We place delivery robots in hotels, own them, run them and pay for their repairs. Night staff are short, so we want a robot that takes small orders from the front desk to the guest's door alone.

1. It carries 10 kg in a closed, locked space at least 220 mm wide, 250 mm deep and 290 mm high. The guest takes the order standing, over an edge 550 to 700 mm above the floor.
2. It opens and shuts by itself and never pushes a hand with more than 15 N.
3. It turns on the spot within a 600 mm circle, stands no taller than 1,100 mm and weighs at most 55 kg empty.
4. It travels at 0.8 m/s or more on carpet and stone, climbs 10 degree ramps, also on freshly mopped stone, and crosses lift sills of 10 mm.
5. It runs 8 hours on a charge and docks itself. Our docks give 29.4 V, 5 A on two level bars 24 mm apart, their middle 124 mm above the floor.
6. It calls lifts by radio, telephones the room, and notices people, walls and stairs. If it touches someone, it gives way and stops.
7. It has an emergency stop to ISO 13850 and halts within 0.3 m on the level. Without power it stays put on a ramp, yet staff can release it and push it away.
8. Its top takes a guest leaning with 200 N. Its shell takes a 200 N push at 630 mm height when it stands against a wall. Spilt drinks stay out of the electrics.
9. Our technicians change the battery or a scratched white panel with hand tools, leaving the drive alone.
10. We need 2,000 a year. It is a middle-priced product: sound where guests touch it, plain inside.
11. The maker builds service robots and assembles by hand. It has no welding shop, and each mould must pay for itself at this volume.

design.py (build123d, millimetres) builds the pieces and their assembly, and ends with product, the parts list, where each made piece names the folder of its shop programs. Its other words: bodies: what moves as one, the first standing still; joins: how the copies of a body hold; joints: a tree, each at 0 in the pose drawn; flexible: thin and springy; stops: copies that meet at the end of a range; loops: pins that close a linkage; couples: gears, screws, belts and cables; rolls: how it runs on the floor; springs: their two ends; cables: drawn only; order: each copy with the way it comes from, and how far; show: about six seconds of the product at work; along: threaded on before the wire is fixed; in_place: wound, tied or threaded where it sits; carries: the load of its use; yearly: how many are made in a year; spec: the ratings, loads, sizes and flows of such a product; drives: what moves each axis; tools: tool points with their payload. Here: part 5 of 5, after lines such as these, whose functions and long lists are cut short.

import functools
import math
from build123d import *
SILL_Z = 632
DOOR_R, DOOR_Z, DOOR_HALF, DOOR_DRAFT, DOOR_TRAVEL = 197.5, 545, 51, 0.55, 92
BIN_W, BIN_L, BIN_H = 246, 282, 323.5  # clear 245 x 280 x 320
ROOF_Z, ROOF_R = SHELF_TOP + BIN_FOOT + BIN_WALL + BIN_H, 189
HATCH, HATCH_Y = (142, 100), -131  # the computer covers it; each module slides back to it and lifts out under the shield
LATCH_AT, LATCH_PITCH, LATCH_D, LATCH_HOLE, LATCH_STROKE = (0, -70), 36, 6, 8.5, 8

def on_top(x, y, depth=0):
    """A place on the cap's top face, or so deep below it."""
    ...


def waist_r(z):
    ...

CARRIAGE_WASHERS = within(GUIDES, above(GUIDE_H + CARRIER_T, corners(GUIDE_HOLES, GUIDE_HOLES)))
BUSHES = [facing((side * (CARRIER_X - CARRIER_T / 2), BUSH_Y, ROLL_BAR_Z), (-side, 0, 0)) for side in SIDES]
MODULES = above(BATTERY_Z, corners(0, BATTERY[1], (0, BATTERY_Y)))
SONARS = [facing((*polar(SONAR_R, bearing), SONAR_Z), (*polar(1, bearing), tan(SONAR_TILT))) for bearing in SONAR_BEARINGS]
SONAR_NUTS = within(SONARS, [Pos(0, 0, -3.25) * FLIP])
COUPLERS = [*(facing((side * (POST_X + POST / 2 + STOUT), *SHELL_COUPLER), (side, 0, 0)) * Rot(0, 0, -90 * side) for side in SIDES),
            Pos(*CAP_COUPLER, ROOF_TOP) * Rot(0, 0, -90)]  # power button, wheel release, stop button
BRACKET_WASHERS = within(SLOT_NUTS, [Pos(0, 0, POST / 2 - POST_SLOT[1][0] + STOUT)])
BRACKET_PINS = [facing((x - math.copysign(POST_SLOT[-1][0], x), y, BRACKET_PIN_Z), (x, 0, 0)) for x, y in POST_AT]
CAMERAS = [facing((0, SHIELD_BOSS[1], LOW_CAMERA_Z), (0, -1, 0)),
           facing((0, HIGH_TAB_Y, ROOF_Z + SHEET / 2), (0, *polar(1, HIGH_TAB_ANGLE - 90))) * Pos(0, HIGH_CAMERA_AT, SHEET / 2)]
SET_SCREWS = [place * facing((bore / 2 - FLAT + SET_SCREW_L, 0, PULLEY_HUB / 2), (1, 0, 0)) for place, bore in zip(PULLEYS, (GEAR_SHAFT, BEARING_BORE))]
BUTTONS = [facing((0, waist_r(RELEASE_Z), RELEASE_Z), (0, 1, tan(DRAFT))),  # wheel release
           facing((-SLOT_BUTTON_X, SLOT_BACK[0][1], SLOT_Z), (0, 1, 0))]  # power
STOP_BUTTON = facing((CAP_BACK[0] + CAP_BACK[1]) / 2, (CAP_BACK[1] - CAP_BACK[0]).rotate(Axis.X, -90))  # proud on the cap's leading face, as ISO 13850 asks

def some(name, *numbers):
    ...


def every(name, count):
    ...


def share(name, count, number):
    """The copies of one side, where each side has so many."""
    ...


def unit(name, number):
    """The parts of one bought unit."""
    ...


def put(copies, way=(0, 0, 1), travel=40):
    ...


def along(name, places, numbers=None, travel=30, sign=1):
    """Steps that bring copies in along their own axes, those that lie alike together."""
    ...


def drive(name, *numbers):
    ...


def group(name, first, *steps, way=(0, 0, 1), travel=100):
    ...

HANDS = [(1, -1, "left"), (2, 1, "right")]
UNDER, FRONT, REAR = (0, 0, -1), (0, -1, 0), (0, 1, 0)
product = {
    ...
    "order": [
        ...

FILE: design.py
        *drive("Insulator screw"),
        put(every("Roll bar fork", 2)), *drive("Fork screw"), {"put": ["Roll bar-1"], "path": [[0, -16, 0], [0, 0, 40]]},
        put("Battery tray-1"), *drive("Tray screw"),
        *[step for k, side, hand in HANDS for step in (
            *group(f"{hand} guide", f"Guide post-{k}", put(share("Guide dowel", 2, k), UNDER), put(f"Guide rail-{k}", (side, 0, 0)), *drive("Rail screw", 2 * k - 1, 2 * k),
                   put(f"Guide carriage-{k}", travel=100)),
            *group(f"{hand} carrier", f"Wheel carrier-{k}", *along("Roll bar bush", BUSHES, [k]), put(f"Spring seat-{k}", travel=70), put(f"Seat washer-{k}"),
                   *drive("Lower seat screw", k), way=(side, 0, 0)))],
        *drive("Guide foot screw"), *along("Carriage washer", CARRIAGE_WASHERS), *drive("Carriage screw"),
        *[put([*unit("Hub", k), f"Brake disc-{k}", f"Tyre-{k}", *share("Hub bearing", 2, k)], UNDER, 130) for k in (1, 2)],
        put(every("Axle cap", 2), UNDER), *drive("Axle screw"),
        put(every("Clip standoff", 2)), put(every("Lead clip", 2)), put(every("Clip washer", 2)), *drive("Clip screw", 1, 2),
        put(every("Pillar", 6)), *drive("Pillar foot screw"), put(every("Spring", 2), travel=70),
        *group("deck", "Deck-1", put(some("Spring seat", 3, 4) + some("Wheel buffer", 3, 4), UNDER), put(some("Seat washer", 3, 4), UNDER), *drive("Upper seat screw"),
               put(every("Battery pad", 2), UNDER), put(every("Deck grommet", 6)), put(every("Post", 4)), *drive("Post foot screw")),
        *drive("Pillar head screw"), *drive("Guide head screw"),
        *group("bumper", "Lower tier-1", put(every("Bumper magnet", 2), travel=130), put("Nose ledge-1"), way=UNDER, travel=180), put("Skirt-1", UNDER, 60), *drive("Skirt screw"),
        *group("upper tier", "Upper tier-1", *along("Sonar", SONARS, travel=50), *along("Sonar nut", SONAR_NUTS, travel=50), travel=700), *drive("Tier screw"),
        {"put": ["LED strip-1"], "in_place": "wound"}, {"put": ["Ring tape-1"], "in_place": "wound"}, put("Light ring-1", travel=650),
        *[{"put": [f"Battery-{k}"], "path": [[0, HATCH_Y - MODULES[k - 1].position.Y, 0], [0, 0, 160]]} for k in (2, 1)],
        *group("keeper", "Battery keeper-1", put("Keeper pad-1", REAR), travel=160), *drive("Keeper screw"), put("Computer-1", travel=60), *drive("Computer screw"),
        put(["Wheel driver-1", "Router-1", "Contactor-1", "Fuse holder-1", "Battery sockets-1", "Reserve pack-1", "Fan-1"], travel=650), *drive("Unit screw"), *drive("Fan screw"),
        put(every("Board standoff", 8) + every("Lidar standoff", 3)), put(["Power board-1", "Motion board-1"], travel=650), *drive("Board screw", *range(1, 9)),
        *group("lidar", "Lidar plate-1", put("Lidar-1"), *drive("Lidar screw")), *drive("Lidar plate screw"),
        put(some("Slot nut", 1, 3, 5, 7), travel=480), *along("Bracket dowel", BRACKET_PINS), put(some("Slot nut", 2, 4, 6, 8), travel=400),
        *[put(f"Side bracket-{k}", (side, 0, 0), 100) for k, side, _ in HANDS], *along("Bracket washer", BRACKET_WASHERS), *drive("Bracket screw"),
        put("Loom clip-1", (1, 0, 0)), put("Clip washer-3", (1, 0, 0)), *drive("Clip screw", 3), *along("Lead coupler", COUPLERS, [1, 2]),
        {"group": "shield", "steps": [{"put": ["Shield-1"]}, put("Sensor window-1", FRONT), put("Wiper-1", REAR, 80)]},
        *group("bin", "Shelf-1", put("Loom grommet-1"), put("Depth camera-1", FRONT), *drive("Camera screw", 1, 2), put("Gutter-1"), put("Gutter tape-1", FRONT),
               put("Door track-1"), put("Door track-2"), *drive("Track screw"),
               put("Bin-1"), *drive("Bin screw"), put("Sill wiper-1", FRONT, 60), put("Door jamb-1", (-1, 0, 0)), put("@shield", FRONT, 100), *drive("Shield screw"),
               put("Drain hose-1", UNDER), put("Hose clip-1", UNDER, 460), travel=460),
        *drive("Shelf screw"),
        {"group": "spindle", "steps": [
            {"put": ["Spindle-1"]}, put(["Bearing outer ring-2", "Bearing inner ring-2"], UNDER), put("Bearing spacer-1", UNDER), put(["Bearing outer ring-1", "Bearing inner ring-1"], UNDER),
            put("Spindle washer-1", UNDER), *drive("Spindle screw"), put("Bearing housing-1", UNDER, 50)]},
        {"group": "bridge", "steps": [
            {"put": ["Motor bridge-1"]}, put(["Door motor-1", "Door motor shaft-1"], UNDER), put(every("Motor washer", 3)), *drive("Motor screw"),
            put("Motor pulley-1"), *along("Set screw", SET_SCREWS, [1], 10),
            put(every("Door buffer", 2)), put(every("End sensor", 2), UNDER), put(every("Buffer nut", 2) + every("End sensor nut", 2), UNDER)]},
        *group("roof", "Top plate-1", put([*every("Grommet", 2), "Loom grommet-2", "Lead coupler-3"]), put("Bin lamp-1", UNDER), *along("Depth camera", CAMERAS, [2], 60), *drive("Camera screw", 3, 4),
               put("Visor-1", REAR, 100), *drive("Visor screw"), put("@spindle"), *drive("Housing screw"), put(["Latch-1", "Latch bolt-1"]), *drive("Latch screw"), put(every("Latch nut", 2)),
               put(every("Door board standoff", 4) + every("Bridge standoff", 4)), *drive("Board foot screw"), *drive("Bridge foot screw"),
               put("Door board-1", travel=60), *drive("Board screw", 9, 10, 11, 12), put("Door header-1", travel=60), *drive("Header screw"), put("Front cap standoff-1"), *drive("Cap screw", 4),
               put("@bridge", travel=110), *drive("Bridge screw"), put("Door arm-1"), *drive("Arm screw"), put("Door pulley-1"), *along("Set screw", SET_SCREWS, [2], 10),
               {"put": ["Belt-1"], "in_place": "wound"}, travel=150),  # the endless belt is slipped over both pulleys with the motor slid in
        *drive("Post head screw"),
        put("Door-1", travel=400), *drive("Door screw"),
        *group("cap", "Cap-1", put(every("Cap insert", 3), UNDER), put(["Stop button-1", "Stop button head-1"], Plane(STOP_BUTTON).z_dir),
               *along("Stop button nut", [STOP_BUTTON], sign=-1), *along("Stop button contacts", [STOP_BUTTON], sign=-1),
               put("Panel seal-1", UNDER, 130), put("Touch panel-1", UNDER, 130), put(every("Panel pad", 2), UNDER), put(every("Panel clamp", 2), UNDER), *drive("Clamp screw"),
               put([*every("Speaker membrane", 2), "Microphone array-1"], UNDER), *[put(unit("Speaker", k), UNDER) for k in (1, 2)],
               put([*every("Rear cap standoff", 2), "Side cap standoff-1"], UNDER)),
        put(every("Cap screw", 3), UNDER, 200),
        put(["Left shoulder-1", "Right shoulder-1"], FRONT, 250), *drive("Shell screw", 5, 6, 7, 8),
        put("Front shell-1", FRONT, 260), *drive("Shell screw", 1, 2, 3, 4),
        *group("rear shell", "Rear shell-1", *[put(unit(name, 1), Plane(place).z_dir, 130) for name, place in zip(("Release button", "Button"), BUTTONS)],
               *along("Button nut", BUTTONS, travel=40, sign=-1), way=REAR, travel=260),
        *drive("Shell screw", *range(9, 17)),
        *[put(f"Side strip-{k}", (side, 0, 0)) for k, side, _ in HANDS], put("Badge-1", FRONT),
    ],
    "show": [
        {"light": True, "seconds": 0.3},
        {"move": {"roll": 600}, "seconds": 1.4},
        {"move": {"latch": LATCH_STROKE}, "seconds": 0.2},
        {"move": {"door": DOOR_TRAVEL}, "seconds": 1.5},
        {"light": True, "seconds": 0.6},
        {"move": {"door": 0}, "seconds": 1.5},
        {"move": {"latch": 0}, "seconds": 0.2},
        {"move": {"roll": 0}, "seconds": 1.4},
    ],
    "spec": {"size": [500, 500, 970], "grams": 47000, "volts": 25.2, "watts": 95, "run_hours": 8, "loads": [
        {"on": "Bin-1", "newtons": 100, "way": [0, 0, -1], "at": [0, 0, ROOF_Z - BIN_H]},  # the payload
        {"on": "Cap-1", "newtons": 200, "way": [0, 0, -1], "at": list(on_top(0, 0).position)},  # a guest leans on it
        {"on": "Rear shell-1", "newtons": 200, "way": [0, -1, 0], "at": [0, waist_r(SILL_Z), SILL_Z]}]},  # a hand pushes it against a wall; standing free, it rolls or tilts long before
}
